**Background**

Builders of radio-controlled cars, boats and aircraft, and of small robot joints, need a standard-size position servo with metal gears. It turns a horn to the angle that the receiver commands and holds it there against the load. It must drop into mounts and take horns that these users already own.

**Goals**

- 1.04 N·m at stall for short efforts (5.3 kg on a 20 mm horn), and 60° in 0.13 s unloaded, both at 6 V.
- 0.3 N·m continuously while moving, in air of up to 40 °C.
- 90° of travel for pulses of 1 to 2 ms, 180° for 0.5 to 2.5 ms, repeated every 20 ms. A hard stop must protect the servo beyond that.
- No more than 1° of free play at the horn.

**Constraints**

- Mount: a panel opening of 41 × 20.5 mm, with four fixings at 49.5 × 10 mm that take standard grommets in 4.5 mm holes.
- Room: 60 mm long over the mounting lugs, 35 mm below the mounting face and 17 mm above it, without the horn.
- Horn: standard 25-tooth spline, 5.9 mm across, with an M3 screw.
- Supply: 4.8 to 6 V from the receiver through a three-way plug at 2.54 mm pitch, with no more than 3 A at any time.
- Mass below 60 g with the lead.
- Dust must stay out of the gears. Immersion is not required.
- Volume: 30,000 a year.
- The maker moulds small plastic parts and machines small gears. The finest gear cutters in the shop are modules 0.3 and 0.4. Assembly is by hand, with bench presses.

**Design reasoning**

**From 17,000 rpm to 77 in a 20 mm case**

60° in 0.13 s is 77 rpm. The panel opening allows a case 20 mm wide, and with 1.2 mm walls that leaves 17.6 mm inside. The largest round motor that fits is 17 mm across. I take a bought brushed one, 17 × 20 mm, which runs at 17,000 rpm on 6 V and stalls at 7.2 mN·m. With its winding at 2.3 Ω and 0.2 Ω for lead and bridge, stall current is 6 / 2.5 = 2.4 A, inside the 3 A allowed.

The speed asks for a ratio of 17,000 / 77 = 221. Three meshes would need about 6:1 each. With a 10-tooth pinion, even module 0.3 then gives an 18 mm wheel, which is wider than the case inside. So I use four meshes: 12:48, 10:50, 10:35 and 13:41, or 220.8:1. At 90% a mesh the stall torque is 0.0072 × 220.8 × 0.9⁴ = 1.04 N·m. The two fast meshes are module 0.3 and the two slow ones 0.4.

Four meshes in a row would put 37.8 mm between the first and last axes. With the output wheel and motor at the ends that makes 55 mm, and the opening is 41. I fold the train back on itself. The first and third gears share a centre pin 10.8 mm from the output, and the second gear turns 9 mm further on, directly above the motor. Output to motor is then 19.8 mm.

The motor stands upright under a deck, with the gears above. Laid flat it would save 3 mm of height, but it would need a bevel or crown gear that these hobs can't cut, and height isn't short.

The second gear needs a pin on the motor's own axis, just above the motor pinion. A hollow tower on the deck covers that pinion and holds the pin in its top. A window in its side lets the first wheel in. The second wheel is a bell that hangs over the tower, so its teeth come down to the first pinion.

**What the teeth carry**

At the output mesh the force is 1.04 / 0.0082 = 127 N. On a 3.5 mm face, with a form factor near 0.35, that is about 260 MPa. Aluminium 7075-T6 bears it at about half its yield, and weighs a third of steel. The second and third wheels are brass. Their small pinions are case-hardened 16MnCr5, because each tooth there works several times as often. A pinion's teeth are turned down at one end and pressed into the wheel, where they bite like a knurl.

The first wheel sees only 7.2 / 1.8 = 4 N and runs at 4,250 rpm. I mould it in acetal round its steel pinion. It is the one wheel that isn't metal.

**Holding 1.5 mm pins in plastic**

The case is polycarbonate in three mouldings, which suits 30,000 a year. At stall the forces on the third gear add up to 180 N on the centre pin, about 115 N at its top and 65 N at its foot. Taking the load at the output mesh, the pin bends at 65 × 6.3 / 0.33 = 1,240 MPa. Only a hardened pin stays straight.

Bare in the cover, the pin would press on 1.5 × 1.25 mm at 61 MPa, which is about where polycarbonate yields. A 6 mm brass bush brings that to 115 / (6 × 0.95) = 20 MPa. A 5 mm bush in the deck does the same for the foot, and a 4.5 mm one holds the top of the outer pin.

The output runs in two ball bearings. The upper, 6 × 10 × 3 mm and shielded, sits in the cover under a lip. The lower, 6 × 10 × 2.5 mm, sits inside the gear's underside on a hollow spigot of the deck. With 52 N sideways at the spline's top, each can see about 130 N. A stall against the end stop puts about 240 N on the lower one, roughly its static rating, which has to be checked, and the spigot's foot then bends at 240 × 3.35 / 30 = 27 MPa.

**Knowing where the horn is**

A potentiometer driven through its own gear would add play to the measurement. I put it under the deck on the output axis instead, with its shaft rising through the spigot. An acetal coupler in the output gear grips the shaft's flats with four crushed ribs.

A steel pin in the output gear, 6.3 mm from the axis, meets blocks on the deck at ±95°. The controller aims no further than ±90°. A stall against a block is 1.04 / 0.0063 = 165 N on about 4 mm², or roughly 40 MPa.

The teeth are thinned by 0.09 and 0.05 mm in the fast meshes and 0.04 mm in the slow ones. Referred to the horn that is 0.43°, nearly all from the two slow meshes. With the bores' play I estimate 0.8°. The places of the moulded seats add to that. In a 0.11 mm zone, the output and third gears at their limits away from each other would add 4 × 0.055 × tan 20° = 0.08 mm of play at 8.2 mm radius, or 0.56°, and the horn would have about 1.4°. Out toward each other they would jam, since a slow mesh is thinned by only 0.04 mm.

So the drawing holds the seats in a 0.03 mm zone. The same two gears then add 4 × 0.015 × tan 20° = 0.022 mm, or 0.15°, and the horn has 0.95°. The other three meshes add nothing to this, because a centre pin that moves off the output moves toward the second gear and the motor. Out toward each other, two gears use 0.022 of the 0.04 mm. Polycarbonate shrinks by about 0.06 mm between the output and the centre pin, so the moulds' first shots must be measured and corrected, probably more than once.

**Heat**

The motor gives 3 mN·m per ampere. 0.3 N·m at the horn is 2.07 mN·m at the motor, or 0.69 A before its own drag. That is about 1.45 W in a hot winding. At an estimated 39 K/W the can reaches about 97 °C in air of 40 °C.

The controller allows 2 s of full stall, then cuts back to 0.81 A, good for 0.35 N·m less that drag. After 3 s at a standstill it drops to about 0.6 A, which spares the acetal teeth resting on the motor pinion. Holding takes less than moving, since gear friction helps.

**Closing it up**

One FR4 board lies across the bottom. The motor's tabs are soldered straight into it, and three thin wires go to the potentiometer. These are 35 mm long, so the board can lie beside the case while they are soldered. The three-wire lead leaves through a rubber grommet in the end wall.

The potentiometer and motor go in from below. The first gear is tilted under the tower's roof, and the centre pin is pressed through it. Output, second and third gears follow from above, then grease and the cover. The board comes next, and a jig stores neutral and travel before the bottom cover goes on. Four 2 × 32 mm screws clamp all three case parts, and removing them opens the servo for service. A rim on the deck locates the cover and helps to keep dust out.

The grommet's nose stands 2.2 mm out from the end wall, so the servo enters its panel tilted, lead end first.

**Against the brief**

- Stall torque: 1.04 N·m calculated, with no margin. It rests on 90% a mesh; to be tested.
- Speed: 0.13 s at full speed, but spinning up the rotor adds about 0.02 s, so from rest it is missed. It needs a faster motor of equal torque within 3 A; to be tested.
- Steady 0.3 N·m at 40 °C: not shown. The 0.81 A limit leaves 0.12 A for the motor's drag, and unloaded that takes (6 - 5.3) / 2.5 = 0.28 A. It needs a more efficient motor, as the limit already heats the can to 118 °C. The can's temperature is to be tested.
- Travel: met, ±90° commanded, with stops at ±95°. Settling, overshoot under load and a stop struck at full speed are to be tested. The force of that 0.12 J blow has to be worked out, and the stops cushioned if need be.
- Free play: 0.8° estimated against 1° with the seats in place, and 0.95° with the output and third gears at their limits away from each other. This depends on moulds corrected to the 0.03 mm zone; to be tested. Tooth errors and warmth come on top, and 0.007 mm uses up the last 0.05°, so they must be summed and the seats or bores tightened.
- Opening, fixings, spline, horn screw and plug: met, with a 40.5 × 20 mm case, 4.5 mm holes at 49.5 × 10 mm, 25 teeth 5.9 mm across, M3 and 2.54 mm.
- Room: met, with 54.5 of 60 mm over the lugs, 31.1 of 35 mm below the mounting face including the screw heads, and 14.9 of 17 mm above it.
- Current: 2.4 A at stall. Reversing from full speed on the full 6 V would draw nearly twice that, (6 + 5.3) / 2.5 = 4.5 A, and miss the 3 A. So the controller starts a reversal with only 6 - 5.3 = 0.7 V, and raises it to 6 V as the motor slows to a standstill. No more than the stall's 2.4 A then flows, which slows the reversal a little; to be tested.
- Mass: met, 51 g of 60 g.
- Metal gears: missed by the acetal first wheel. It must become brass, unless the buyer agrees to it when asked.
- Dust: rim, shielded bearing and grommet; to be tested. The seams have no seal, so a boat needs a dry compartment.

Three weaknesses stay open until the buyer has answered. The aluminium and brass teeth bear a stall, but will wear if the servo is often stalled or knocked. There is no brake, so without pulses the horn goes limp. Full torque lasts only 2 s from cold.

design.py (build123d, millimetres) builds the pieces and their assembly, and ends with product, the parts list, where each made piece names the folder of its shop programs. Its other words: bodies: what moves as one, the first standing still; joins: how the copies of a body hold; joints: a tree, each at 0 in the pose drawn; stops: copies that meet at the end of a range; couples: gears, screws, belts and cables; cables: drawn only; order: each copy with the way it comes from, and how far; show: about six seconds of the product at work; in_place: wound, tied or threaded where it sits; yearly: how many are made in a year; spec: the ratings, loads, sizes and flows of such a product; turn: leaves its place by turning; drives: what moves each axis; tools: tool points with their payload; tolerances: datums, sizes and fits that matter, by piece. Part 1 of 2:

FILE: design.py
"""Standard-size servo with metal gears: 1.04 N m and 60 degrees in 0.13 s at 6 V."""

import math

from build123d import *


# ---- Case; heights from its underside
LENGTH, WIDTH, CORNER, WALL = 40.5, 20, 1.5, 1.2
LOWER_SEAM, UPPER_SEAM, SEAM_BREAK = 5.5, 27.6, 0.15
BAND_LINES, LINE_WIDE, LINE_DEEP = (10.6, 15.4), 0.4, 0.15
DRAFT = 0.6  # also across the middle case's end walls, from which the halves of its mould draw off sideways
RIM_WIDE, RIM_HIGH, RIM_LEAD = 1.1, 1, 30  # the rim that locates the gear cover
LIP_X, LIP_Y, LIP_INSET, LIP_HIGH, LIP_LEAD = 14.4, 7.5, 1.15, 0.8, 6  # the lips that locate the bottom cover and the board
SLIP, GAP, LEAD_IN, BREAK, COVE = 0.05, 0.3, 0.3, 0.1, 0.3  # play of a locating fit, room round a moving part, chamfers, inside corners
SCREW_X, SCREW_Y, SCREW_D, SCREW_LONG, SCREW_HEAD_D, SCREW_HEAD_HIGH, SCREW_POINT = 17.7, 7.4, 2, 32, 3.8, 1.66, 1.6
SCREW_CLEAR, SCREW_PILOT, SCREW_BOSS, PILOT_TOP = 2.2, 1.75, 4.2, 6.3

# ---- Bottom cover
BEVEL_TOP, BEVEL_ANGLE = 4, 16
SEAT_HIGH, SEAT_D = 1.2, 4.4
HATCH_PITCH, HATCH_WIDE, HATCH_DEEP, HATCH_ANGLE, HATCH_LOW, HATCH_HIGH = 1.05, 0.6, 0.1, 45, 0.5, 3.7

# ---- Gear cover; heights from the upper seam, which is level with the deck
OVER_LUGS, LUG_UNDER, LUG_TOP, LUG_CORNER, LUG_COVE = 54.5, 3, 5.6, 1.2, 0.5
MOUNT_X, MOUNT_Y, MOUNT_D, MOUNT_SLOT = 49.5, 10, 4.5, 2.7  # standard servo mounting pattern
SHELF, SHOULDER, FIELD, BOSS_TOP = 7.4, 11, 12.5, 14
HOOD_R, HOOD_COVE, EDGE_ROUND = 10.4, 0.8, 0.45
SLOPE_START, SLOPE_END, SLOPE_LOW = 13.8, 19.4, 8.9
GUSSET_WIDE, GUSSET_TOE, SHELF_END = 1.3, 22.6, -19.9
RIB_TOE, RIB_WIDE, RIB_DRAFT, RIB_HIGH = 26, 0.9, 12, {1: 7.9, -1: 7.2}
FIELD_FOOT, FIELD_END, FIELD_CORNER, FIELD_LEAN = 8.8, 13.6, 2.2, 46
BOSS_D, BOSS_MOUTH, BOSS_ROUND, BOSS_LEAN, BOSS_COVE = 13.2, 9, 1, 7, 0.45
GROOVE_X, GROOVE_PITCH, GROOVE_WIDE, GROOVE_DEEP, GROOVE_FOOT, GROOVE_Y = -3.3, 2.4, 1.45, 0.4, 6.9, 5
LABEL_X, LABEL_LONG, LABEL_WIDE, LABEL_THICK, LABEL_CORNER = 5.6, 10.6, 13.6, 0.4, 0.5

# ---- Gears: module, teeth, profile shift, thinning of the teeth; 220.8 : 1 in all
# The fast meshes are free and the slow ones close: with the bores' play the horn rocks by 0.8 degrees.
MOTOR_PINION, FIRST_WHEEL = (0.3, 12, 0.35, 0.02), (0.3, 48, -0.35, 0.07)
FIRST_PINION, SECOND_WHEEL = (0.3, 10, 0.4, 0.02), (0.3, 50, -0.4, 0.03)
SECOND_PINION, THIRD_WHEEL = (0.4, 10, 0.4, 0.01), (0.4, 35, -0.4, 0.03)
THIRD_PINION, OUTPUT_WHEEL = (0.4, 13, 0.3, 0.03), (0.4, 41, -0.3, 0.01)
PRESSURE_ANGLE = 20
SEAT_POSITION = 0.03  # the zone in which the moulds hold the seats of the gears' pins and bearings; at its limits the horn rocks by 0.95 degrees
OUTPUT_X = -10
CENTRE_X = OUTPUT_X + OUTPUT_WHEEL[0] * (OUTPUT_WHEEL[1] + THIRD_PINION[1]) / 2
MOTOR_X = CENTRE_X + FIRST_WHEEL[0] * (FIRST_WHEEL[1] + MOTOR_PINION[1]) / 2

# ---- Gear train; heights from the deck
PIN_D, CENTRE_PIN_Z, CENTRE_PIN_LONG, OUTER_PIN_Z, OUTER_PIN_LONG = 1.5, -1.3, 13, 3.3, 8
PIN_SEAT, BUSH_BORE, RUNNING_BORE, FAST_BORE = 1.49, 1.51, 1.52, 1.53  # the pins are pressed in at their feet; the cover's bushes, the slow gears and the first gear slip over them
BORE_SINK, END_PLAY = 0.15, 0.2
BITE = 0.08  # a pinion's turned-down teeth bite into its wheel like a straight knurl
MOTOR_PINION_Z, MOTOR_PINION_LONG, MOTOR_PINION_BORE = -0.2, 2.4, 1.48
PAD_HIGH = 0.2  # the deck bush stands proud, and the first gear runs on it
FIRST_LONG, FIRST_FACE, FIRST_WEB, FIRST_HUB, FIRST_RIM, FIRST_SET_BACK = 3.5, 1.2, 1, 7, 11.6, 0.1
KEY_GROOVE_D, KEY_GROOVE_WIDE = 3.2, 0.5  # a groove in the first pinion's teeth, which the moulded wheel fills
SECOND_WHEEL_Z, SECOND_FACE, BELL_D, BELL_BORE, BELL_HIGH, BELL_ROOF, BELL_CHAMFER = 2, 1.3, 9.6, 7.8, 5.4, 1.3, 0.5
SECOND_Z, SECOND_STUB = 6, 4.28
THIRD_FACE, THIRD_WEB, THIRD_RIM, THIRD_STUB = 2.1, 1.9, 11, 5.48
BUSH_Z, BUSH_GRIP, BUSH_WALL = 10.2, 0.02, 1.1  # the bushes' straight knurl is drawn plain
PIN_BUSH, CENTRE_BUSH, DECK_BUSH_D = (4.5, 1.3), (6, 1.3), 5  # diameter, length; at stall the centre pin bears 115 N at its top and 65 N at its foot
PIN_POCKET_D, PIN_POCKET_TOP = 1.7, 11.9  # the centre pin passes right through its bush

# ---- Output gear; heights from the deck
BEARING_BORE, BEARING_D, BEARING_WIDE, INNER_RING_D, OUTER_RING_BORE = 6, 10, 2.5, 6.9, 9  # ball bearing MR106
SHIELDED_WIDE = 3  # MR106ZZ, whose shield closes the boss's mouth
LOWER_BEARING_Z, UPPER_BEARING_Z, BEARING_GRIP, SPIGOT_GRIP, OUTPUT_PLAY = 2.1, 10.4, 0.04, 0.01, 0.2
HUB_D, TEETH_Z, TEETH_TOP, COLLAR_D = 11.6, 4, 7.5, 6.6
JOURNAL_D, JOURNAL_TOP, NECK_D, POCKET_D = 6, 13.5, 5, 9.99  # js5 and N7 seats
SPLINE_TEETH, SPLINE_D, SPLINE_ROOT, SPLINE_LAND = 25, 5.9, 5.2, 0.12  # standard 25-tooth servo horn spline
SPLINE_Z, SPLINE_TOP, SPLINE_CHAMFER = 14.2, 17.9, 0.45
HORN_THREAD, HORN_THREAD_DEEP, HORN_DRILL, HORN_DRILL_DEEP, HORN_SINK = 3, 6, 2.5, 7.6, 3.4  # M3 horn screw
RELIEF_D, RELIEF_DEEP, SOCKET_LONG, SOCKET_WIDE, SOCKET_CORNER, SOCKET_TOP = 8.6, 0.3, 5.6, 3.9, 1.1, 7
STOP_R, STOP_Z, STOP_LONG, STOP_BORE, TRAVEL = 6.3, 0.5, 8, 1.48, 95

# ---- Coupler between output gear and potentiometer
COUPLER_GRIP, SLOT_LONG, SLOT_WIDE, SLOT_CORNER = 0.06, 3.7, 2.1, 0.3
CRUSH_RIB_D, CRUSH_RIB_PITCH, CRUSH = 0.8, 2, 0.04  # each of four ribs is crushed so far by a flat of the shaft, which leaves no play

# ---- Middle case; heights from the deck
DECK, SPIGOT_BORE = 2.2, 3.8
TOWER_D, TOWER_ROOM, TOWER_HIGH, TOWER_BOSS = 7.1, 2.6, 4, 4
WINDOW_X, WINDOW_R, SHUT_OFF = -1.2, 3.75, 3
STOP_INSIDE, STOP_REACH, STOP_SECTOR, STOP_LOW, STOP_HIGH, STOP_SET_BACK = 5, 8.5, 38, 1.8, 3.7, 0.25
CRADLE_WALL, CRADLE_DEEP, POCKET_PLAY, POT_NIP = 1.25, 10, 0.15, 0.2

# ---- Motor and potentiometer
MOTOR_D, MOTOR_LONG, MOTOR_SHAFT, MOTOR_PILOT, MOTOR_PILOT_HIGH = 17, 20, 1.5, 5, 1.2
MOTOR_SEAT, MOTOR_PEG_R, MOTOR_PEG_D, MOTOR_PEG_HIGH = 5.02, 5.5, 1.5, 1.2  # the seat centres the pilot; the peg admits the motor one way round only
MOTOR_TAIL, MOTOR_TAIL_HIGH, TAB_Y, TAB_WIDE, TAB_THICK, TAB_LONG = 5, 1.3, 5.8, 1.4, 0.3, 2.7
MOTOR_SCREW_Y, MOTOR_SCREW_D, MOTOR_SCREW_LONG, MOTOR_SCREW_CLEAR, MOTOR_THREAD_DEEP = 5.5, 1.6, 4, 1.8, 2.6
MOTOR_SCREW_HEAD_D, MOTOR_SCREW_HEAD_HIGH, ARMATURE_D, ARMATURE_LONG = 3.2, 1.3, 11, 13
POT_D, POT_HIGH, POT_PILOT, POT_PILOT_HIGH, POT_SHAFT, POT_FLATS, POT_TIP = 13, 4.5, 5, 1.2, 3.5, 2, 6.8
POT_PEG_D, POT_PEG_R, POT_PEG_HIGH, POT_LUG_Y, POT_LUG_WIDE, POT_LUG_LONG = 1.4, 5.2, 0.9, -4.5, 1, 2.5
POT_SCREW_R, POT_SCREW_ANGLE, POT_SCREW_LONG, POT_WASHER_D, POT_WASHER_THICK = 8.4, 40, 5, 5.5, 0.4

# ---- Board, grommet and lead
BOARD_LONG, BOARD_WIDE, BOARD_THICK, BOARD_ROUND, BOARD_TONGUE = 30.4, 17, 1, 0.5, 1.2
FORK_X, FORK_WIDE = -14, 8.6
TAB_HOLE, WIRE_HOLE, LEAD_PAD_X, POT_PAD_Y, PAD_PITCH = 1.6, 0.8, -12, -6.7, 2.1
NOTCH_WIDE, NOTCH_HIGH, NOTCH_WALL = 5.6, 3.2, 1.8
GROMMET_WIDE, GROMMET_NOSE, GROMMET_TIP, GROMMET_FLANGE, GROMMET_ROUND, GROMMET_SQUEEZE = 7.4, 2.2, 6, 1, 0.6, 0.4
WIRE_D, WIRE_PITCH, LEAD_DROP = 1.2, 1.25, 20
POT_WIRE_D, POT_WIRE_BEND, POT_WIRE_REACH = 0.8, 2.5, 7.8  # folded across the case, each wire is 35 long
LEAD_RUN = [(0.5, 0), (9.5, -90), (5, 0), (7, 40), (17, 0), (16, -130), (21, 0), (16, -130), (13, 0), (12, 130), (12, 0)]
PLUG_LONG, PLUG_WIDE, PLUG_THICK, PLUG_PITCH, PLUG_BEVEL, PLUG_SOCKET = 14, 7.9, 2.6, 2.54, 0.7, 1  # JR servo plug

# ---- Sizes that follow; the servo stands on its screw heads
Z_CASE = SCREW_HEAD_HIGH - SEAT_HIGH
Z_DECK = Z_CASE + UPPER_SEAM
MIDDLE_HIGH = UPPER_SEAM - LOWER_SEAM
BOARD_Z = LOWER_SEAM - LIP_HIGH - BOARD_THICK
LEAD_Z = LOWER_SEAM - NOTCH_HIGH / 2
TOWER_TOP = SECOND_Z - SLIP
SECOND_LONG = BUSH_Z - END_PLAY - TOWER_TOP
THIRD_Z = PAD_HIGH + FIRST_LONG + SLIP
THIRD_LONG = BUSH_Z - END_PLAY - PAD_HIGH - FIRST_LONG
COLLAR_TOP = UPPER_BEARING_Z - OUTPUT_PLAY
SECOND_STUB_LONG = SECOND_WHEEL_Z + BELL_HIGH - SECOND_Z
THIRD_STUB_LONG = THIRD_WEB + SLIP
DECK_BUSH = (DECK_BUSH_D, PAD_HIGH - CENTRE_PIN_Z)
COVER_BUSHES = [(CENTRE_X, CENTRE_BUSH), (MOTOR_X, PIN_BUSH)]
COUPLER_Z = LOWER_BEARING_Z + BEARING_WIDE + RELIEF_DEEP
COUPLER_HIGH = SOCKET_TOP - COUPLER_Z
SCREWS = [(i * SCREW_X, j * SCREW_Y) for i in (-1, 1) for j in (-1, 1)]
POT_SCREW = (OUTPUT_X + POT_SCREW_R * math.cos(math.radians(POT_SCREW_ANGLE)), POT_SCREW_R * math.sin(math.radians(POT_SCREW_ANGLE)))
MOTOR_PADS = [(MOTOR_X, j * TAB_Y) for j in (-1, 1)]
LEAD_PADS = [(LEAD_PAD_X, j * PAD_PITCH) for j in (-1, 0, 1)]
POT_PADS = [(OUTPUT_X + j * PAD_PITCH, POT_PAD_Y) for j in (-1, 0, 1)]
UP = (Align.CENTER, Align.CENTER, Align.MIN)
DOWN = (Align.CENTER, Align.CENTER, Align.MAX)
OUTPUT_AXIS = Axis((OUTPUT_X, 0, 0), (0, 0, 1))


# ======== Shared shapes


def tan(degrees):
    return math.tan(math.radians(degrees))


def level(z):
    return Plane.XY.offset(z)


def drafted(sketch, amount, angle=DRAFT):
    """A level sketch extruded up or down, narrowing by the angle on its way."""
    start, prisms = level(sketch.faces()[0].center().Z), []
    for face in sketch.faces():
        with BuildPart() as prism:
            extrude(face, abs(amount), dir=(0, 0, 1))
            draft([f for f in prism.faces() if abs(f.normal_at().Z) < 0.5], start, angle)
        prisms.append(prism.solid() if amount > 0 else prism.solid().mirror(start))
    return Part(prisms)


def coved(room, end):
    """A hollow with the corners round its floor (end 0) or ceiling (end -1) rounded."""
    return room.solid().fillet(COVE, room.faces().sort_by(Axis.Z)[end].edges())


def turned(points):
    """A half section through the Z axis, from (radius, height) points."""
    with BuildSketch(Plane.XZ) as section:
        Polygon(*points, align=None)
    return section.sketch


def led_in_hole(d, deep, angle=0, lead=LEAD_IN):
    """A hole that rises from its mouth, with a lead-in chamfer."""
    with BuildPart() as hole:
        revolve(turned([(0, 0), (d / 2 + lead, 0), (d / 2, lead), (d / 2 - (deep - lead) * tan(angle), deep), (0, deep)]), Axis.Z)
    return hole.part


def case_plan(z, inset=0, corner=None):
    """The case's outline at a height, set in all round."""
    with BuildSketch(level(z)) as plan:
        RectangleRounded(LENGTH - 2 * inset, WIDTH - 2 * inset, corner or CORNER - inset)
    return plan.sketch


def corner_blocks(z, d):
    """Round each case screw a boss that runs out into both walls."""
    with BuildSketch(level(z)) as blocks:
        for x, y in SCREWS:
            with Locations((x + math.copysign(d / 2, x), y + math.copysign(d / 2, y))):
                RectangleRounded(2 * d, 2 * d, d / 2)
    return blocks.sketch


def corner_ribs(z):
    """Beside each corner boss a rib on the long wall, over or under a corner of the board."""
    with BuildSketch(level(z)) as ribs:
        with GridLocations(2 * LIP_X + WIDTH, 2 * LIP_Y + WIDTH, 2, 2):
            Rectangle(WIDTH, WIDTH)
    return ribs.sketch


def round_ended(z, radius, end, corner):
    """An outline that is round about the output shaft, and square at the motor end."""
    with BuildSketch(level(z)) as plan:
        with Locations((OUTPUT_X, 0)):
            Circle(radius)
            Rectangle(end - OUTPUT_X, 2 * radius, align=(Align.MIN, Align.CENTER))
        fillet(plan.vertices().group_by(Axis.X)[-1], corner)
    return plan.sketch


def gear_room_plan(inset=0):
    """The mouth of the gear cover: fully round about the output wheel, and between two screw bosses at the motor end."""
    with BuildSketch() as plan:
        add(round_ended(0, WIDTH / 2 - WALL + SLIP - inset, LENGTH / 2 - WALL - inset, CORNER - WALL))
        add(corner_blocks(0, SCREW_BOSS + 2 * inset).faces().group_by(Axis.X)[-1], mode=Mode.SUBTRACT)
    return plan.sketch


# ======== Gear cover


def cover_envelope():
    """The drafted sides that hood, lugs and gussets share."""
    with BuildSketch(level(LUG_UNDER)) as plan:
        RectangleRounded(OVER_LUGS, WIDTH, LUG_CORNER)
    return drafted(plan.sketch, FIELD)


def top_edges(part):
    """The edges between the faces that look up and the upright ones."""
    tops = [e for f in part.faces() if f.normal_at().Z > 0.3 for e in f.edges()]
    return [e for f in part.faces() if abs(f.normal_at().Z) < 0.1 for e in f.edges() if e in tops]


def cover_hood():
    """The hood over the gears: round at the output, sloping down to the lug at the motor end."""
    far, foot = OVER_LUGS, SHELF - COVE  # its round end is sunk into the shelf
    with BuildPart() as hood:
        with BuildSketch(level(LUG_UNDER), mode=Mode.PRIVATE) as plan:
            with Locations((OUTPUT_X, 0)):
                Circle(HOOD_R)
                Rectangle(far, 2 * HOOD_R, align=(Align.MIN, Align.CENTER))
            with Locations(((OVER_LUGS - LENGTH) / 4, 0)):
                RectangleRounded((OVER_LUGS + LENGTH) / 2, WIDTH, LUG_CORNER, mode=Mode.INTERSECT)
            fillet(plan.vertices().filter_by_position(Axis.X, -LENGTH, OUTPUT_X), CORNER)
        add(drafted(plan.sketch, FIELD))
        with BuildSketch(Plane.XZ) as side:
            Polygon((-far, foot), (OUTPUT_X, foot), (OUTPUT_X, 0), (far, 0), (far, LUG_TOP), (GUSSET_TOE, LUG_TOP), (SLOPE_END, SLOPE_LOW), (SLOPE_START, SHOULDER), (-far, SHOULDER), align=None)
            fillet(side.vertices().filter_by_position(Axis.X, 0, GUSSET_TOE + 1), 2 * EDGE_ROUND)
        extrude(amount=WIDTH, both=True, mode=Mode.INTERSECT)
        fillet(top_edges(hood.part), EDGE_ROUND)
    return hood.part


def cover_shelf():
    """The shelf round the hood at the output end, with its lug."""
    far = OVER_LUGS
    with BuildPart() as shelf:
        with BuildSketch(Plane.XZ) as side:
            Polygon((-far, 0), (OUTPUT_X, 0), (OUTPUT_X, SHELF), (SHELF_END, SHELF), (-GUSSET_TOE, LUG_TOP), (-far, LUG_TOP), align=None)
            fillet(side.vertices().filter_by_position(Axis.X, -GUSSET_TOE - 1, SHELF_END - 1), 2 * EDGE_ROUND)
        extrude(amount=WIDTH, both=True)
        add(cover_envelope(), mode=Mode.INTERSECT)
        fillet([e for e in top_edges(shelf.part) if e.center().X < SHELF_END], EDGE_ROUND)
    return shelf.part


def hood_cove():
    """The cove in which the hood's round end stands on the shelf."""
    rim = HOOD_R - BREAK + HOOD_COVE
    with BuildPart() as cove:
        with BuildSketch(Plane.XZ.shift_origin((OUTPUT_X, 0, 0))):
            with Locations((0, SHELF + HOOD_COVE)):
                Rectangle(rim, HOOD_COVE + BREAK, align=(Align.MIN, Align.MAX))
            with Locations((rim, SHELF + HOOD_COVE - SLIP / 2)):
                Circle(HOOD_COVE, mode=Mode.SUBTRACT)
        revolve(axis=OUTPUT_AXIS)
        with Locations((OUTPUT_X, 0)):
            Box(OUTPUT_X - SHELF_END - EDGE_ROUND, WIDTH - EDGE_ROUND, FIELD, align=(Align.MAX, Align.CENTER, Align.MIN), mode=Mode.INTERSECT)
    return cove.part


def lug_coves():
    """The coves in which the lugs' undersides run into the end walls."""
    with BuildPart() as coves:
        extrude(case_plan(LUG_UNDER, SLIP / 2), -2 * LUG_COVE)
        with Locations((0, 0, LUG_UNDER + SLIP / 2)):
            Box(OVER_LUGS - 2 * LUG_CORNER, 2 * WIDTH, LUG_COVE, align=UP)
        extrude(case_plan(LUG_UNDER, SLIP / 2), LUG_COVE)
        fillet(coves.faces().filter_by(Plane.XY).sort_by(Axis.Z)[1].inner_wires()[0].edges(), LUG_COVE)
        Box(OVER_LUGS, WIDTH - 2 * BREAK, 2 * SHELF, mode=Mode.INTERSECT)
    return coves.part


def cover_field():
    """The bevelled field that carries the label and the output boss."""
    with BuildPart() as field:
        extrude(round_ended(SHOULDER, FIELD_FOOT, FIELD_END, FIELD_CORNER), FIELD - SHOULDER, taper=FIELD_LEAN)
        fillet(field.faces().sort_by(Axis.Z)[-1].edges(), EDGE_ROUND)
    return field.part


def shoulder_groove():
    """One groove: up the side, over the shoulder and a little way across the field."""
    side, field_edge = WIDTH / 2 - GROOVE_DEEP, FIELD_FOOT - (FIELD - SHOULDER) * tan(FIELD_LEAN)
    knee, outside = SHOULDER - 2 * GROOVE_DEEP, WIDTH / 2 + GROOVE_WIDE
    with BuildPart() as groove:
        with BuildSketch(level(GROOVE_FOOT), mode=Mode.PRIVATE) as plan:
            with Locations((0, outside)):
                SlotOverall(2 * (outside - GROOVE_Y), GROOVE_WIDE, rotation=90)
        add(drafted(plan.sketch, BOSS_TOP - GROOVE_FOOT, -DRAFT))
        with BuildSketch(Plane.YZ):
            Polygon((0, FIELD - GROOVE_DEEP), (field_edge - GROOVE_DEEP / 2, FIELD - GROOVE_DEEP), (side - (knee - GROOVE_FOOT) * tan(DRAFT), knee),
                    (side, GROOVE_FOOT), (outside, GROOVE_FOOT), (outside, BOSS_TOP), (0, BOSS_TOP), align=None)
        extrude(amount=GROOVE_WIDE, both=True, mode=Mode.INTERSECT)
        fillet(groove.faces().sort_by(Axis.Z)[0].edges().filter_by(Axis.Y), 0.45 * GROOVE_WIDE)
    return groove.part


def lug_rib(end):
    """The rib that runs from an end wall down to the middle of its lug."""
    start, deep = LENGTH / 2 - WALL / 4, RIB_HIGH[end] - LUG_TOP + BREAK
    run = Vector(end * (RIB_TOE - start), 0, -deep)
    with BuildPart() as rib:
        with BuildSketch(Plane.YZ.offset(end * start)) as section:
            with Locations((0, RIB_HIGH[end])):
                Trapezoid(RIB_WIDE + 2 * deep * tan(RIB_DRAFT), deep, 90 - RIB_DRAFT, align=(Align.CENTER, Align.MAX))
            fillet(section.vertices().group_by(Axis.Y)[-1], RIB_WIDE / 3)
        extrude(amount=run.length, dir=run.normalized())
    return rib.part


def gear_room():
    """The hollow of the gear cover, which follows its outside a wall's thickness in."""
    eaves, roof = SHOULDER - WALL, FIELD - WALL
    with BuildPart() as room:
        add(drafted(gear_room_plan(), eaves))
        extrude(round_ended(eaves, FIELD_FOOT - WALL / 2, FIELD_END - WALL / 4, FIELD_CORNER), roof - eaves, taper=FIELD_LEAN)
        with BuildSketch(Plane.XZ):
            Polygon((SLOPE_START - WALL / 3, eaves), (SLOPE_END - WALL / 4, SLOPE_LOW - WALL), (SLOPE_END, FIELD), align=None)
        extrude(amount=WIDTH, both=True, mode=Mode.SUBTRACT)
        with BuildSketch(level(UPPER_BEARING_Z)):
            with Locations((OUTPUT_X, 0)):
                Circle(BEARING_D / 2 + WALL)
                Rectangle(CENTRE_X - OUTPUT_X, CENTRE_BUSH[0], align=(Align.MIN, Align.CENTER))
        extrude(amount=FIELD - UPPER_BEARING_Z, mode=Mode.SUBTRACT)
        for x, (d, _) in COVER_BUSHES:
            with Locations((x, 0, BUSH_Z + SLIP)):
                Cylinder(d / 2 + BUSH_WALL, FIELD - BUSH_Z, align=UP, mode=Mode.SUBTRACT)
    return room.part


def make_gear_cover():
    """Origin: the middle of its seam face."""
    with BuildPart() as cover:
        extrude(case_plan(0), LUG_UNDER)
        chamfer(cover.faces().sort_by(Axis.Z)[0].edges(), SEAM_BREAK)
        add(cover_hood())
        add(cover_shelf())
        add(hood_cove())
        add(lug_coves())
        add(cover_field())

        # Output boss, with a cove at its foot
        foot = FIELD - SLIP / 2
        foot_r, top_r = (BOSS_D / 2 - (z - SHOULDER) * tan(BOSS_LEAN) for z in (foot, BOSS_TOP))
        with BuildSketch(Plane.XZ.shift_origin((OUTPUT_X, 0, 0))) as boss:
            Polygon((0, SHOULDER), (foot_r + BOSS_COVE, SHOULDER), (foot_r + BOSS_COVE, foot), (foot_r, foot), (top_r, BOSS_TOP), (0, BOSS_TOP), align=None)
            fillet(boss.vertices().group_by(Axis.Y)[1].sort_by(Axis.X)[0], BOSS_COVE)
            fillet(boss.vertices().group_by(Axis.Y)[-1].sort_by(Axis.X)[-1], BOSS_ROUND)
        revolve(axis=OUTPUT_AXIS)

        # Lugs: a gusset is left at each side, a rib stands in the middle, and the holes open to the tips
        with BuildSketch(level(LUG_TOP), mode=Mode.PRIVATE) as bays:
            with GridLocations(LENGTH + WIDTH, 0, 2, 1):
                RectangleRounded(WIDTH, WIDTH - 2 * GUSSET_WIDE, EDGE_ROUND)
        add([coved(bay, 0) for bay in drafted(bays.sketch, SHOULDER - LUG_TOP, -DRAFT).solids()], mode=Mode.SUBTRACT)
        for end in (-1, 1):
            add(lug_rib(end))
        with BuildSketch(level(LUG_UNDER), mode=Mode.PRIVATE) as holes:
            with GridLocations(MOUNT_X, MOUNT_Y, 2, 2):
                Circle(MOUNT_D / 2)
            with GridLocations(OVER_LUGS, MOUNT_Y, 2, 2):
                Rectangle(OVER_LUGS - MOUNT_X, MOUNT_SLOT)
        add(drafted(holes.sketch, SHELF - LUG_UNDER, -DRAFT), mode=Mode.SUBTRACT)

        # Three grooves over each shoulder
        groove = shoulder_groove()
        with Locations((GROOVE_X, 0)), GridLocations(GROOVE_PITCH, 0, 3, 1), PolarLocations(0, 2):
            add(groove, mode=Mode.SUBTRACT)

        # Inside: room, seats of bearing and bushes, pilots of the screws
        add(gear_room(), mode=Mode.SUBTRACT)
        seat, lip = (BEARING_D - BEARING_GRIP) / 2, UPPER_BEARING_Z + SHIELDED_WIDE
        with BuildSketch(Plane.XZ.shift_origin((OUTPUT_X, 0, 0))) as bore:
            Polygon((0, UPPER_BEARING_Z), (seat + LEAD_IN, UPPER_BEARING_Z), (seat, UPPER_BEARING_Z + LEAD_IN), (seat, lip), (BOSS_MOUTH / 2, lip),
                    (BOSS_MOUTH / 2, BOSS_TOP), (0, BOSS_TOP), align=None)
        revolve(axis=OUTPUT_AXIS, mode=Mode.SUBTRACT)
        fillet(cover.faces().sort_by(Axis.Z)[-1].inner_wires()[0].edges(), COVE)
        for x, (d, long) in COVER_BUSHES:
            add(Pos(x, 0, BUSH_Z + SLIP) * led_in_hole(d - BUSH_GRIP, long - SLIP, lead=BREAK), mode=Mode.SUBTRACT)
        with Locations((CENTRE_X, 0, BUSH_Z)):
            Cylinder(PIN_POCKET_D / 2, PIN_POCKET_TOP - BUSH_Z, align=UP, mode=Mode.SUBTRACT)
        pilot = led_in_hole(SCREW_PILOT, PILOT_TOP, DRAFT)
        with Locations(*SCREWS):
            add(pilot, mode=Mode.SUBTRACT)
    return cover.part


def make_label():
    with BuildPart() as label:
        with BuildSketch():
            RectangleRounded(LABEL_LONG, LABEL_WIDE, LABEL_CORNER)
        extrude(amount=LABEL_THICK)
    return label.part


# ======== Middle case


def crowned_plan(z, inset=0):
    """The middle case's outline, whose end walls fall back from their middles by the draft."""
    x, y = LENGTH / 2 - inset, WIDTH / 2 - inset
    half = [(x - y * tan(DRAFT), -y), (x, 0), (x - y * tan(DRAFT), y)]
    with BuildSketch(level(z)) as plan:
        Polygon(*half, *[(-a, -b) for a, b in half], align=None)
        fillet([corner for corner in plan.vertices() if abs(corner.Y) > CORNER], CORNER - inset)
    return plan.sketch


def stop_block(side):
    """The block that cradles the stop pin at one end of its travel; it is low where the gear's hub passes over it."""
    with BuildPart() as block:
        for high, inside in ((STOP_LOW, STOP_INSIDE), (STOP_HIGH, HUB_D / 2 + GAP - BREAK)):
            with BuildSketch(mode=Mode.PRIVATE) as plan:
                Polygon((0, 0), (WIDTH, 0), (WIDTH, -side * WIDTH * tan(STOP_SECTOR)), align=None)
                Circle(STOP_REACH, mode=Mode.INTERSECT)
                Circle(inside, mode=Mode.SUBTRACT)
                Rectangle(2 * WIDTH, 2 * STOP_SET_BACK, mode=Mode.SUBTRACT)
                with Locations((STOP_R, side * SLIP)):
                    Circle(PIN_D / 2 + SLIP, mode=Mode.SUBTRACT)
            add(drafted(plan.sketch, high))
    return block.part.moved(Location((OUTPUT_X, 0, 0), side * (180 - TRAVEL)))


def deck_rim():
    """The rim that locates the gear cover, with a lead-in."""
    with BuildPart() as rim:
        extrude(gear_room_plan(SLIP), RIM_HIGH - LEAD_IN)
        add(drafted(Pos(Z=RIM_HIGH - LEAD_IN) * gear_room_plan(SLIP), LEAD_IN, RIM_LEAD))
        extrude(gear_room_plan(SLIP + RIM_WIDE), RIM_HIGH, mode=Mode.SUBTRACT)
    return rim.part


def tower_window():
    """The opening in deck and tower through which the first wheel reaches the motor pinion."""
    with BuildSketch(level(-DECK)) as plan:
        with Locations((MOTOR_X, 0)):
            Circle(WINDOW_R + DECK * tan(SHUT_OFF))
        with Locations((MOTOR_X + WINDOW_X, 0)):
            Rectangle(WIDTH, WIDTH, align=(Align.MAX, Align.CENTER), mode=Mode.INTERSECT)
    return drafted(plan.sketch, DECK + TOWER_ROOM, SHUT_OFF)


def make_middle_case():
    """Origin: the middle of the deck's top face."""
    cradle, pot_boss = MOTOR_D / 2 + POCKET_PLAY, POT_HIGH - POT_NIP
    with BuildPart() as case:
        extrude(crowned_plan(0), -MIDDLE_HIGH)
        chamfer(case.faces().sort_by(Axis.Z)[0].edges() + case.faces().sort_by(Axis.Z)[-1].edges(), SEAM_BREAK)
        for z in BAND_LINES:
            with BuildSketch(level(z - UPPER_SEAM - LINE_WIDE / 2)):
                Rectangle(2 * LENGTH, 2 * WIDTH)
                add(crowned_plan(0, LINE_DEEP), mode=Mode.SUBTRACT)
            extrude(amount=LINE_WIDE, mode=Mode.SUBTRACT)

        # Below the deck: room, the corner lips that enter the bottom cover and hold the board down, the motor's cradle and peg, boss of the potentiometer's screw
        with BuildSketch(level(-MIDDLE_HIGH), mode=Mode.PRIVATE) as mouth:
            Rectangle(LENGTH - 2 * WALL, WIDTH - 2 * WALL)
            add(corner_blocks(0, SCREW_BOSS), mode=Mode.SUBTRACT)
        room = coved(drafted(mouth.sketch, MIDDLE_HIGH - DECK), -1)
        add(room - drafted(corner_ribs(-MIDDLE_HIGH), MIDDLE_HIGH, -DRAFT), mode=Mode.SUBTRACT)
        with BuildSketch(level(-MIDDLE_HIGH), mode=Mode.PRIVATE) as lips:
            Rectangle(2 * SCREW_X - SCREW_BOSS - 3 * BREAK, WIDTH - 2 * LIP_INSET)
            add(corner_ribs(0), mode=Mode.INTERSECT)
        add(drafted(lips.sketch, -LIP_HIGH, LIP_LEAD))
        with BuildSketch(level(-DECK), mode=Mode.PRIVATE) as wall:
            with Locations((MOTOR_X, 0)):
                Circle(cradle + CRADLE_WALL)
            with Locations((MOTOR_X - cradle / 3, 0)):
                Rectangle(LENGTH, 2 * WIDTH, align=(Align.MAX, Align.CENTER), mode=Mode.INTERSECT)
        add(drafted(wall.sketch, -CRADLE_DEEP))
        with Locations((MOTOR_X, 0, -DECK)):
            Cone(cradle + (MIDDLE_HIGH - DECK) * tan(DRAFT), cradle, MIDDLE_HIGH - DECK, align=DOWN, mode=Mode.SUBTRACT)
        with BuildSketch(Plane.XZ.shift_origin((MOTOR_X + MOTOR_PEG_R, 0, -DECK))):
            Polygon((0, 0), (0, -MOTOR_PEG_HIGH), (MOTOR_PEG_D / 2 - LEAD_IN, -MOTOR_PEG_HIGH), (MOTOR_PEG_D / 2, LEAD_IN - MOTOR_PEG_HIGH), (MOTOR_PEG_D / 2, 0), align=None)
        revolve(axis=Axis((MOTOR_X + MOTOR_PEG_R, 0, 0), (0, 0, 1)))
        with BuildSketch(level(-DECK), mode=Mode.PRIVATE) as boss:
            with Locations(POT_SCREW):
                Circle(SCREW_BOSS / 2)
                Rectangle(WALL, WIDTH / 2 - WALL / 2 - POT_SCREW[1], align=(Align.CENTER, Align.MIN))
            with Locations((OUTPUT_X, 0)):
                Circle(POT_D / 2 + POCKET_PLAY, mode=Mode.SUBTRACT)
        add(drafted(boss.sketch, -pot_boss))

        # On the deck: rim, bearing spigot, stop blocks, room for the first wheel, tower
        add(deck_rim())
        with Locations((OUTPUT_X, 0)):
            Cone(INNER_RING_D / 2 + BREAK, INNER_RING_D / 2, LOWER_BEARING_Z, align=UP)
            Cylinder((BEARING_BORE + SPIGOT_GRIP) / 2, LOWER_BEARING_Z + BEARING_WIDE, align=UP)
        chamfer(case.faces().sort_by(Axis.Z)[-1].edges(), LEAD_IN)
        for side in (-1, 1):
            add(stop_block(side))
        with Locations((CENTRE_X, 0)):
            Cylinder(tip_d(FIRST_WHEEL) / 2 + GAP, LOWER_BEARING_Z, align=UP, mode=Mode.SUBTRACT)
        with Locations((MOTOR_X, 0)):
            Cone(TOWER_D / 2, TOWER_D / 2 - TOWER_HIGH * tan(DRAFT), TOWER_HIGH, align=UP)
            Cylinder(TOWER_BOSS / 2, TOWER_TOP, align=UP)

        # Holes for the motor, the deck bush, the outer pin and the potentiometer
        add(tower_window(), mode=Mode.SUBTRACT)
        holes = [
            (Location((MOTOR_X, 0, -DECK)), led_in_hole(MOTOR_SEAT, DECK + TOWER_ROOM, DRAFT)),
            *[(Location((MOTOR_X, j * MOTOR_SCREW_Y, 0), (180, 0, 0)), led_in_hole(MOTOR_SCREW_CLEAR, DECK, lead=BREAK)) for j in (-1, 1)],
            (Location((CENTRE_X, 0, 0), (180, 0, 0)), led_in_hole(DECK_BUSH_D - BUSH_GRIP, -CENTRE_PIN_Z, lead=BREAK)),
            (Location((MOTOR_X, 0, TOWER_TOP), (180, 0, 0)), led_in_hole(PIN_SEAT, TOWER_TOP - OUTER_PIN_Z, lead=2 * BREAK)),
            (Location((OUTPUT_X, 0, -DECK)), led_in_hole(POT_PILOT + 2 * SLIP, POT_PILOT_HIGH + GAP, DRAFT)),
            (Location((OUTPUT_X, 0, -DECK)), led_in_hole(SPIGOT_BORE + BREAK, DECK + LOWER_BEARING_Z + BEARING_WIDE, DRAFT)),
            (Location((OUTPUT_X - POT_PEG_R, 0, -DECK)), led_in_hole(POT_PEG_D + 2 * SLIP, POT_PEG_HIGH + 2 * BREAK)),
            (Location((*POT_SCREW, -DECK - pot_boss)), led_in_hole(SCREW_PILOT, POT_SCREW_LONG - POT_NIP + 2 * LEAD_IN, DRAFT, 2 * BREAK)),
        ]
        for place, hole in holes:
            add(place * hole, mode=Mode.SUBTRACT)

        # The case screws' holes widen as their bosses do
        with BuildSketch(level(-MIDDLE_HIGH), mode=Mode.PRIVATE) as mouths:
            with Locations(*SCREWS):
                Circle(SCREW_CLEAR / 2)
        add(drafted(mouths.sketch, MIDDLE_HIGH, -DRAFT), mode=Mode.SUBTRACT)
    return case.part


# ======== Bottom cover


def hatch(length, reach):
    """The slanted grooves on one leaning wall; the wall looks toward -Y, reach from the middle."""
    wall = Plane((0, -reach, BEVEL_TOP), x_dir=(1, 0, 0), z_dir=(0, -1, -tan(BEVEL_ANGLE)))
    high = HATCH_HIGH - HATCH_LOW
    count = int((length - high / tan(HATCH_ANGLE)) / HATCH_PITCH) + 1
    with BuildPart() as groove:
        with BuildSketch(Plane.YZ):
            Polygon((-HATCH_WIDE, HATCH_DEEP), (0, -HATCH_DEEP), (HATCH_WIDE, HATCH_DEEP), align=None)
        extrude(amount=high / math.sin(math.radians(HATCH_ANGLE)) / 2, both=True)
    middle = (HATCH_HIGH + HATCH_LOW) / 2 - BEVEL_TOP
    return [wall * Location(((k - (count - 1) / 2) * HATCH_PITCH, middle, 0), HATCH_ANGLE) * groove.part for k in range(count)]


def tray_room():
    """The hollow of the bottom cover: a tray, a rebate for the middle case's lips, screw bosses up to the seam, and ledges under the board."""
    with BuildPart() as room:
        add(coved(drafted(case_plan(BOARD_Z, WALL + 2 * BREAK, CORNER), WALL - BOARD_Z, BEVEL_ANGLE), 0))
        add(drafted(case_plan(BOARD_Z, LIP_INSET - BREAK), LOWER_SEAM - BOARD_Z, -DRAFT))
        for top, plan in ((LOWER_SEAM, corner_blocks(0, SCREW_BOSS + BREAK)), (BOARD_Z - GAP, corner_ribs(0)), (SEAT_HIGH + WALL, corner_blocks(0, SEAT_D + 2 * WALL))):
            add(drafted(Pos(Z=top) * plan, -top, -2 * DRAFT), mode=Mode.SUBTRACT)
        with BuildSketch(level(LOWER_SEAM), mode=Mode.PRIVATE) as notch_wall:
            with Locations((-LENGTH / 2, 0)):
                Rectangle(2 * NOTCH_WALL - BREAK, FORK_WIDE)
        add(drafted(notch_wall.sketch, -LOWER_SEAM, -DRAFT), mode=Mode.SUBTRACT)
    return room.part


def lead_notch():
    with BuildSketch(level(LOWER_SEAM - NOTCH_HIGH)) as notch:
        with Locations((-LENGTH / 2, 0)):
            Rectangle(3 * NOTCH_WALL, NOTCH_WIDE)
    return drafted(notch.sketch, NOTCH_HIGH, -DRAFT)


def make_bottom_cover():
    """Origin: the middle of its underside."""
    with BuildPart() as cover:
        add(drafted(case_plan(BEVEL_TOP), -BEVEL_TOP, BEVEL_ANGLE))
        extrude(case_plan(BEVEL_TOP), LOWER_SEAM - BEVEL_TOP)
        chamfer(cover.faces().sort_by(Axis.Z)[-1].edges(), SEAM_BREAK)
        add(drafted(corner_blocks(SEAT_HIGH, SEAT_D), -SEAT_HIGH, -2 * DRAFT), mode=Mode.SUBTRACT)
        for turn, length, reach in ((0, 2 * SCREW_X, WIDTH / 2), (90, 2 * SCREW_Y, LENGTH / 2)):
            grooves = hatch(length - SEAT_D, reach)
            add([Rot(Z=turn + half) * groove for half in (0, 180) for groove in grooves], mode=Mode.SUBTRACT)

        # Inside: tray, notch for the lead's grommet, screw holes
        add(tray_room(), mode=Mode.SUBTRACT)
        add(lead_notch(), mode=Mode.SUBTRACT)
        with BuildSketch(level(SEAT_HIGH), mode=Mode.PRIVATE) as holes:
            with Locations(*SCREWS):
                Circle(SCREW_CLEAR / 2)
        add(drafted(holes.sketch, LOWER_SEAM - SEAT_HIGH, -DRAFT), mode=Mode.SUBTRACT)
    return cover.part


# ======== Gears


def tip_d(gear):
    module, count, shift, _ = gear
    return module * (count + 2 + 2 * shift)


def tooth_gaps(gear, z):
    """The gaps between the involute teeth of a gear; a tooth stands on +X."""
    module, count, shift, thinning = gear
    pitch, tip, step = module * count / 2, tip_d(gear) / 2, 2 * math.pi / count
    base, root = pitch * math.cos(math.radians(PRESSURE_ANGLE)), tip - 2.25 * module
    start, end = max(base, root + 0.4 * module), tip + 0.05 * module

    def involute(r):
        a = math.acos(min(base / r, 1))
        return math.tan(a) - a

    def flank(r, side):
        half_tooth = (module * (math.pi / 2 + 2 * shift * tan(PRESSURE_ANGLE)) - thinning) / (2 * pitch) + involute(pitch) - involute(r)
        a = side * (step / 2 - half_tooth)
        return (r * math.cos(a), r * math.sin(a))

    with BuildSketch() as gap:
        with BuildLine():
            for side in (-1, 1):
                Spline([flank(start + (end - start) * f, side) for f in (0, 0.15, 0.4, 0.7, 1)])
            Polyline(flank(end, -1), (tip + module, 0), flank(end, 1))
            ThreePointArc(flank(start, 1), (root, 0), flank(start, -1))
        make_face()
    with BuildSketch(level(z)) as gaps:
        with PolarLocations(0, count, start_angle=180 / count):
            add(gap.sketch)
    return gaps.sketch


def cut_gear(section, gear, low, high):
    """A turned blank, with teeth from one height to another."""
    with BuildPart() as part:
        revolve(turned(section), Axis.Z)
        extrude(tooth_gaps(gear, low), high - low, dir=(0, 0, 1), mode=Mode.SUBTRACT)
    return part.part


def sunk_bore(d, long, sink=BORE_SINK):
    """The inner side of a half section, from the top down: a bore with a lead-in at both mouths."""
    return [(d / 2 + sink, long), (d / 2, long - sink), (d / 2, sink), (d / 2 + sink, 0)]


def stub_outline(gear, long, stub, stub_long):
    """The outer side of a pinion's blank, from its stub end."""
    return [(stub / 2 - 2 * BREAK, 0), (stub / 2, LEAD_IN), (stub / 2, stub_long), (tip_d(gear) / 2, stub_long), (tip_d(gear) / 2, long)]


def make_motor_pinion():
    tip = tip_d(MOTOR_PINION) / 2
    section = [(tip, 0), (tip, MOTOR_PINION_LONG - 2 * BREAK), (tip - 2 * BREAK, MOTOR_PINION_LONG), *sunk_bore(MOTOR_PINION_BORE, MOTOR_PINION_LONG)]
    return cut_gear(section, MOTOR_PINION, 0, MOTOR_PINION_LONG)


def make_first_pinion():
    tip, groove = tip_d(FIRST_PINION) / 2, FIRST_SET_BACK + (FIRST_FACE - KEY_GROOVE_WIDE) / 2
    section = [(tip, 0), (tip, groove), (KEY_GROOVE_D / 2, groove), (KEY_GROOVE_D / 2, groove + KEY_GROOVE_WIDE), (tip, groove + KEY_GROOVE_WIDE),
               (tip, FIRST_LONG - BREAK), (tip - BREAK, FIRST_LONG), *sunk_bore(FAST_BORE, FIRST_LONG)]
    return cut_gear(section, FIRST_PINION, 0, FIRST_LONG)


def first_wheel_disc():
    """The first wheel as its mould shapes it, with a shallow ring sunk into its top."""
    low, web, high = FIRST_SET_BACK, FIRST_SET_BACK + FIRST_WEB, FIRST_SET_BACK + FIRST_FACE
    tip, inside, dip = tip_d(FIRST_WHEEL) / 2, FAST_BORE / 2 + 2 * BORE_SINK, FIRST_FACE - FIRST_WEB
    section = [(inside, low), (tip, low), (tip, high), (FIRST_RIM / 2, high), (FIRST_RIM / 2 - dip, web), (FIRST_HUB / 2 + dip, web), (FIRST_HUB / 2, high), (inside, high)]
    return cut_gear(section, FIRST_WHEEL, low, high)


def make_first_wheel():
    """Moulded round the first pinion, whose origin it shares."""
    with BuildPart() as wheel:
        add(first_wheel_disc())
        add(make_first_pinion(), mode=Mode.SUBTRACT)
    return wheel.part


def make_second_pinion():
    section = [*stub_outline(SECOND_PINION, SECOND_LONG, SECOND_STUB, SECOND_STUB_LONG), *sunk_bore(RUNNING_BORE, SECOND_LONG)]
    return cut_gear(section, SECOND_PINION, 0, SECOND_LONG)


def make_second_wheel():
    """A bell that stands over the tower, with the teeth round its mouth."""
    tip, bell, bore, roof = tip_d(SECOND_WHEEL) / 2, BELL_D / 2, (SECOND_STUB - BITE) / 2, BELL_HIGH - BELL_ROOF
    section = [(BELL_BORE / 2, 0), (tip - BREAK, 0), (tip, BREAK), (tip, SECOND_FACE), (bell, SECOND_FACE), (bell, BELL_HIGH - BELL_CHAMFER), (bell - BELL_CHAMFER, BELL_HIGH),
               (bore + BREAK, BELL_HIGH), (bore, BELL_HIGH - BREAK), (bore, roof), (BELL_BORE / 2, roof)]
    return cut_gear(section, SECOND_WHEEL, 0, SECOND_FACE)


def make_third_pinion():
    """Origin: the stub end, which is uppermost in the servo."""
    section = [*stub_outline(THIRD_PINION, THIRD_LONG, THIRD_STUB, THIRD_STUB_LONG), *sunk_bore(RUNNING_BORE, THIRD_LONG)]
    return cut_gear(section, THIRD_PINION, 0, THIRD_LONG)


def make_third_wheel():
    tip, bore, dish = tip_d(THIRD_WHEEL) / 2, (THIRD_STUB - BITE) / 2, THIRD_FACE - THIRD_WEB
    section = [(bore + BREAK, dish), (THIRD_RIM / 2 - dish, dish), (THIRD_RIM / 2, 0), (tip - BREAK, 0), (tip, BREAK), (tip, THIRD_FACE), (bore, THIRD_FACE), (bore, dish + BREAK)]
    return cut_gear(section, THIRD_WHEEL, 0, THIRD_FACE)


def spline_outline():
    """The corners of the horn spline, four to a tooth."""
    step, top, foot = 2 * math.pi / SPLINE_TEETH, SPLINE_LAND / SPLINE_D, SPLINE_LAND / SPLINE_ROOT / 2
    corners = ((SPLINE_D, -top), (SPLINE_D, top), (SPLINE_ROOT, step / 2 - foot), (SPLINE_ROOT, step / 2 + foot))
    return [(d / 2 * math.cos(k * step + a), d / 2 * math.sin(k * step + a)) for k in range(SPLINE_TEETH) for d, a in corners]


def make_output_gear():
    """Origin: on the axis, at the level of the deck."""
    tip, pocket, floor = tip_d(OUTPUT_WHEEL) / 2, POCKET_D / 2, LOWER_BEARING_Z + BEARING_WIDE
    hub, collar, journal, neck, spline = HUB_D / 2, COLLAR_D / 2, JOURNAL_D / 2, NECK_D / 2, SPLINE_D / 2
    section = [(0, floor + RELIEF_DEEP), (RELIEF_D / 2, floor + RELIEF_DEEP), (RELIEF_D / 2, floor), (pocket, floor), (pocket, LOWER_BEARING_Z + LEAD_IN), (pocket + LEAD_IN, LOWER_BEARING_Z),
               (hub - BREAK, LOWER_BEARING_Z), (hub, LOWER_BEARING_Z + BREAK), (hub, TEETH_Z), (tip - BREAK, TEETH_Z), (tip, TEETH_Z + BREAK), (tip, TEETH_TOP), (collar, TEETH_TOP),
               (collar, COLLAR_TOP), (journal, COLLAR_TOP), (journal, JOURNAL_TOP - 2 * BREAK), (journal - 2 * BREAK, JOURNAL_TOP), (neck, JOURNAL_TOP), (neck, SPLINE_Z),
               (spline, SPLINE_Z), (spline, SPLINE_TOP - SPLINE_CHAMFER), (spline - SPLINE_CHAMFER, SPLINE_TOP), (0, SPLINE_TOP)]
    with BuildPart() as gear:
        add(cut_gear(section, OUTPUT_WHEEL, TEETH_Z, TEETH_TOP))

        # Horn spline
        with BuildSketch(level(SPLINE_Z)):
            Circle(COLLAR_D / 2)
            Polygon(*spline_outline(), align=None, mode=Mode.SUBTRACT)
        extrude(amount=SPLINE_TOP - SPLINE_Z, mode=Mode.SUBTRACT)

        # Tapped hole for the horn screw
        thread, drill, sink = HORN_THREAD / 2, HORN_DRILL / 2, (HORN_SINK - HORN_THREAD) / 2
        hole = [(0, 0), (thread + sink, 0), (thread, sink), (thread, HORN_THREAD_DEEP), (drill, HORN_THREAD_DEEP), (drill, HORN_DRILL_DEEP), (0, HORN_DRILL_DEEP + drill * tan(20))]
        revolve(turned([(r, SPLINE_TOP - deep) for r, deep in hole]), Axis.Z, mode=Mode.SUBTRACT)

        # Socket for the potentiometer's coupler, hole for the stop pin
        with BuildSketch(level(COUPLER_Z)):
            RectangleRounded(SOCKET_LONG, SOCKET_WIDE, SOCKET_CORNER)
        extrude(amount=COUPLER_HIGH, mode=Mode.SUBTRACT)
        with Locations(Location((-STOP_R, 0, TEETH_TOP), (180, 0, 0))):
            add(led_in_hole(STOP_BORE, TEETH_TOP, lead=BORE_SINK), mode=Mode.SUBTRACT)
    return gear.part


def make_potentiometer_coupler():
    """Pressed into the output gear, it grips the flats of the potentiometer's shaft. Origin: the middle of its underside."""
    with BuildPart() as coupler:
        with BuildSketch():
            RectangleRounded(SOCKET_LONG + COUPLER_GRIP, SOCKET_WIDE + COUPLER_GRIP, SOCKET_CORNER + COUPLER_GRIP / 2)
        extrude(amount=COUPLER_HIGH)
        chamfer(coupler.faces().sort_by(Axis.Z)[-1].edges(), LEAD_IN, LEAD_IN / 2)
        with BuildSketch():
            RectangleRounded(SLOT_LONG, SLOT_WIDE, SLOT_CORNER)
            with GridLocations(CRUSH_RIB_PITCH, POT_FLATS - 2 * CRUSH + CRUSH_RIB_D, 2, 2):
                Circle(CRUSH_RIB_D / 2, mode=Mode.SUBTRACT)
        extrude(amount=COUPLER_HIGH, mode=Mode.SUBTRACT)
        with BuildSketch(mode=Mode.PRIVATE) as mouth:
            RectangleRounded(SLOT_LONG + 2 * BREAK, SLOT_WIDE + 2 * BREAK, SLOT_CORNER + BREAK)
        add(drafted(mouth.sketch, 2 * LEAD_IN, RIM_LEAD), mode=Mode.SUBTRACT)
    return coupler.part


def knurled_bush(d, long, bore):
    """Its lead-in end is uppermost."""
    r = d / 2
    with BuildPart() as bush:
        revolve(turned([(r, 0), (r, long - 2 * BREAK), (r - BORE_SINK, long), *sunk_bore(bore, long)]), Axis.Z)
    return bush.part


def make_pin_bush():
    """In the cover, over the outer pin."""
    return knurled_bush(*PIN_BUSH, BUSH_BORE)


def make_centre_bush():
    """In the cover, over the centre pin."""
    return knurled_bush(*CENTRE_BUSH, BUSH_BORE)


def make_deck_bush():
    """It grips the centre pin's foot, and spreads its load over the deck."""
    return knurled_bush(*DECK_BUSH, PIN_SEAT)

# ======== Board and grommet


def board_outline():
    """The board's edge: clear of the screw bosses, the lead and the motor's tail bearing, beyond which it has a tongue."""
    with BuildSketch() as outline:
        Rectangle(BOARD_LONG, BOARD_WIDE)
        Rectangle(BOARD_LONG / 2 + BOARD_TONGUE, FORK_WIDE, align=(Align.MIN, Align.CENTER))
        with Locations((FORK_X, 0)):
            Rectangle(FORK_WIDE, FORK_WIDE, align=(Align.MAX, Align.CENTER), mode=Mode.SUBTRACT)
        fillet(outline.vertices(), BOARD_ROUND)
        with Locations((MOTOR_X, 0)):
            Circle(MOTOR_TAIL / 2 + GAP, mode=Mode.SUBTRACT)
    return outline.sketch


def make_control_board():
    with BuildPart() as board:
        extrude(board_outline(), BOARD_THICK)
        with Locations(*MOTOR_PADS):
            Hole(TAB_HOLE / 2)
        with Locations(*LEAD_PADS, *POT_PADS):
            Hole(WIRE_HOLE / 2)
    return board.part


def lead_way():
    """The grommet's passage, which grips the three wires side by side."""
    with BuildSketch(Plane.YZ) as way:
        SlotOverall(2 * WIRE_PITCH + WIRE_D, WIRE_D)
    return way.sketch


def make_lead_grommet():
    """Its neck is squeezed both ways in the notch, and grips the wires. Origin: the middle of the lead, on the outside of the end wall."""
    high = NOTCH_HIGH + GROMMET_SQUEEZE
    with BuildPart() as grommet:
        for x, wide, tall in ((-GROMMET_NOSE, GROMMET_TIP, high - 2 * BREAK), (0, GROMMET_WIDE, high)):
            with BuildSketch(Plane.YZ.offset(x)):
                RectangleRounded(wide, tall, GROMMET_ROUND)
        loft()
        with BuildSketch(Plane.YZ):
            Rectangle(NOTCH_WIDE + GROMMET_SQUEEZE, high)
        extrude(amount=NOTCH_WALL)
        with BuildSketch(Plane.YZ.offset(NOTCH_WALL)):
            RectangleRounded(GROMMET_WIDE, high, GROMMET_ROUND)
        extrude(amount=GROMMET_FLANGE)
        extrude(lead_way(), GROMMET_WIDE, both=True, mode=Mode.SUBTRACT)
    return grommet.part


# ======== Bought parts


def make_pin(long):
    with BuildPart() as pin:
        Cylinder(PIN_D / 2, long, align=UP)
        chamfer(pin.edges().filter_by(GeomType.CIRCLE), BORE_SINK)
    return pin.part


def make_inner_ring(wide):
    with BuildPart() as ring:
        revolve(turned([(INNER_RING_D / 2, 0), (INNER_RING_D / 2, wide), *sunk_bore(BEARING_BORE, wide)]), Axis.Z)
    return ring.part


def make_outer_ring(wide):
    """Balls, cage and any shields are drawn as one with it"""
    outside, land, bore, cage = BEARING_D / 2, OUTER_RING_BORE / 2, INNER_RING_D / 2 + SLIP, 2 * BREAK
    lower = [(bore, cage), (land, cage), (land, 0), (outside - BORE_SINK, 0), (outside, BORE_SINK)]
    with BuildPart() as ring:
        revolve(turned(lower + [(r, wide - z) for r, z in reversed(lower)]), Axis.Z)
    return ring.part


def make_motor():
    """Can, magnets and brush cap. Origin: the middle of its front face."""
    with BuildPart() as motor:
        Cylinder(MOTOR_D / 2, MOTOR_LONG, align=DOWN)
        fillet(motor.edges().filter_by(GeomType.CIRCLE), 2 * LEAD_IN)
        Cylinder(MOTOR_PILOT / 2, MOTOR_PILOT_HIGH, align=UP)
        chamfer(motor.faces().sort_by(Axis.Z)[-1].edges(), LEAD_IN)
        with Locations((0, 0, -MOTOR_LONG)):
            Cylinder(MOTOR_TAIL / 2, MOTOR_TAIL_HIGH, align=DOWN)
            with GridLocations(0, 2 * TAB_Y, 1, 2):
                Box(TAB_WIDE, TAB_THICK, TAB_LONG, align=DOWN)
        with GridLocations(0, 2 * MOTOR_SCREW_Y, 1, 2):
            Cylinder(MOTOR_SCREW_D / 2, MOTOR_THREAD_DEEP, align=DOWN, mode=Mode.SUBTRACT)
        with Locations((MOTOR_PEG_R, 0)):
            Cylinder(MOTOR_PEG_D / 2 + SLIP, MOTOR_PEG_HIGH + GAP, align=DOWN, mode=Mode.SUBTRACT)
        with Locations((0, 0, -MOTOR_LONG - MOTOR_TAIL_HIGH / 2)):
            Cylinder((MOTOR_SHAFT + SLIP) / 2, 2 * MOTOR_LONG, align=UP, mode=Mode.SUBTRACT)
        with Locations((0, 0, -MOTOR_LONG / 2)):
            Cylinder(ARMATURE_D / 2 + GAP, ARMATURE_LONG + 2 * BREAK, mode=Mode.SUBTRACT)
    return motor.part


def make_motor_rotor():
    with BuildPart() as rotor:
        with Locations((0, 0, -MOTOR_LONG)):
            Cylinder(MOTOR_SHAFT / 2, MOTOR_LONG + DECK + MOTOR_PINION_Z + MOTOR_PINION_LONG, align=UP)
        chamfer(rotor.edges().filter_by(GeomType.CIRCLE), BORE_SINK)
        with Locations((0, 0, -MOTOR_LONG / 2)):
            Cylinder(ARMATURE_D / 2, ARMATURE_LONG)
    return rotor.part


def make_potentiometer():
    """Origin: the middle of the face that lies against the deck."""
    with BuildPart() as pot:
        Cylinder(POT_D / 2, POT_HIGH, align=DOWN)
        chamfer(pot.faces().sort_by(Axis.Z)[-1].edges(), LEAD_IN)
        Cylinder(POT_PILOT / 2, POT_PILOT_HIGH, align=UP)
        with Locations((-POT_PEG_R, 0)):
            Cylinder(POT_PEG_D / 2, POT_PEG_HIGH, align=UP)
        with Locations((0, POT_LUG_Y, -POT_HIGH)), GridLocations(PAD_PITCH, 0, 3, 1):
            Box(POT_LUG_WIDE, TAB_THICK, POT_LUG_LONG, align=DOWN)
        with Locations((0, 0, WALL - POT_HIGH)):
            Cylinder((POT_SHAFT + SLIP) / 2, 2 * POT_HIGH, align=UP, mode=Mode.SUBTRACT)
    return pot.part


def make_potentiometer_shaft():
    foot, flats = WALL - POT_HIGH + SLIP, DECK + LOWER_BEARING_Z + BEARING_WIDE
    with BuildPart() as shaft:
        with Locations((0, 0, foot)):
            Cylinder(POT_SHAFT / 2, DECK + POT_TIP - foot, align=UP)
        with Locations((0, 0, flats)), GridLocations(0, POT_FLATS + POT_SHAFT, 1, 2):
            Box(POT_SHAFT, POT_SHAFT, POT_TIP, align=UP, mode=Mode.SUBTRACT)
        chamfer(shaft.faces().sort_by(Axis.Z)[-1].edges(), LEAD_IN)
    return shaft.part


def make_screw(d, long, head_d, head_high, point, washer_d=0):
    """A pan head screw with a cross recess. Origin: under the head; the shank points down."""
    with BuildPart() as screw:
        Cylinder(head_d / 2, head_high, align=UP)
        fillet(screw.faces().sort_by(Axis.Z)[-1].edges(), head_high / 2)
        if washer_d:
            Cylinder(washer_d / 2, POT_WASHER_THICK, align=UP)
        revolve(turned([(0, 0), (0, -long), (max(d / 2 - point, d / 10), -long), (d / 2, point - long), (d / 2, 0)]), Axis.Z)
        with BuildSketch(level(head_high)):
            for turn in (0, 90):
                Rectangle(d, d / 4, rotation=turn)
        extrude(amount=-head_high / 2, mode=Mode.SUBTRACT)
    return screw.part


def make_plug():
    """Origin: the middle of the end that the wires enter; two bevels key it."""
    with BuildPart() as plug:
        with BuildSketch(Plane.YZ) as section:
            Rectangle(PLUG_WIDE, PLUG_THICK)
            chamfer(section.vertices().group_by(Axis.Y)[-1], PLUG_BEVEL)
        extrude(amount=PLUG_LONG)
        for x, size in ((0, WIRE_D + BREAK), (PLUG_LONG, PLUG_SOCKET)):
            with Locations((x, 0)), GridLocations(0, PLUG_PITCH, 1, 3):
                Box(PLUG_LONG / 2, size, size, mode=Mode.SUBTRACT)
    return plug.part


# ======== Wiring


def lead_line():
    """The middle of the lead outside the case, from the grommet to the plug: x, y, heading, length so far."""
    x, y, heading, gone = -LENGTH / 2 - GROMMET_NOSE, 0, 180, 0
    line = [(x, y, heading, gone)]
    for length, turn in LEAD_RUN:
        parts = 1 + abs(turn) // 45
        for _ in range(parts):
            half = math.radians(turn / parts / 2)
            chord = length / parts * (math.sin(half) / half if turn else 1)
            x, y = x + chord * math.cos(math.radians(heading) + half), y + chord * math.sin(math.radians(heading) + half)
            heading, gone = heading + turn / parts, gone + length / parts
            line.append((x, y, heading, gone))
    return line
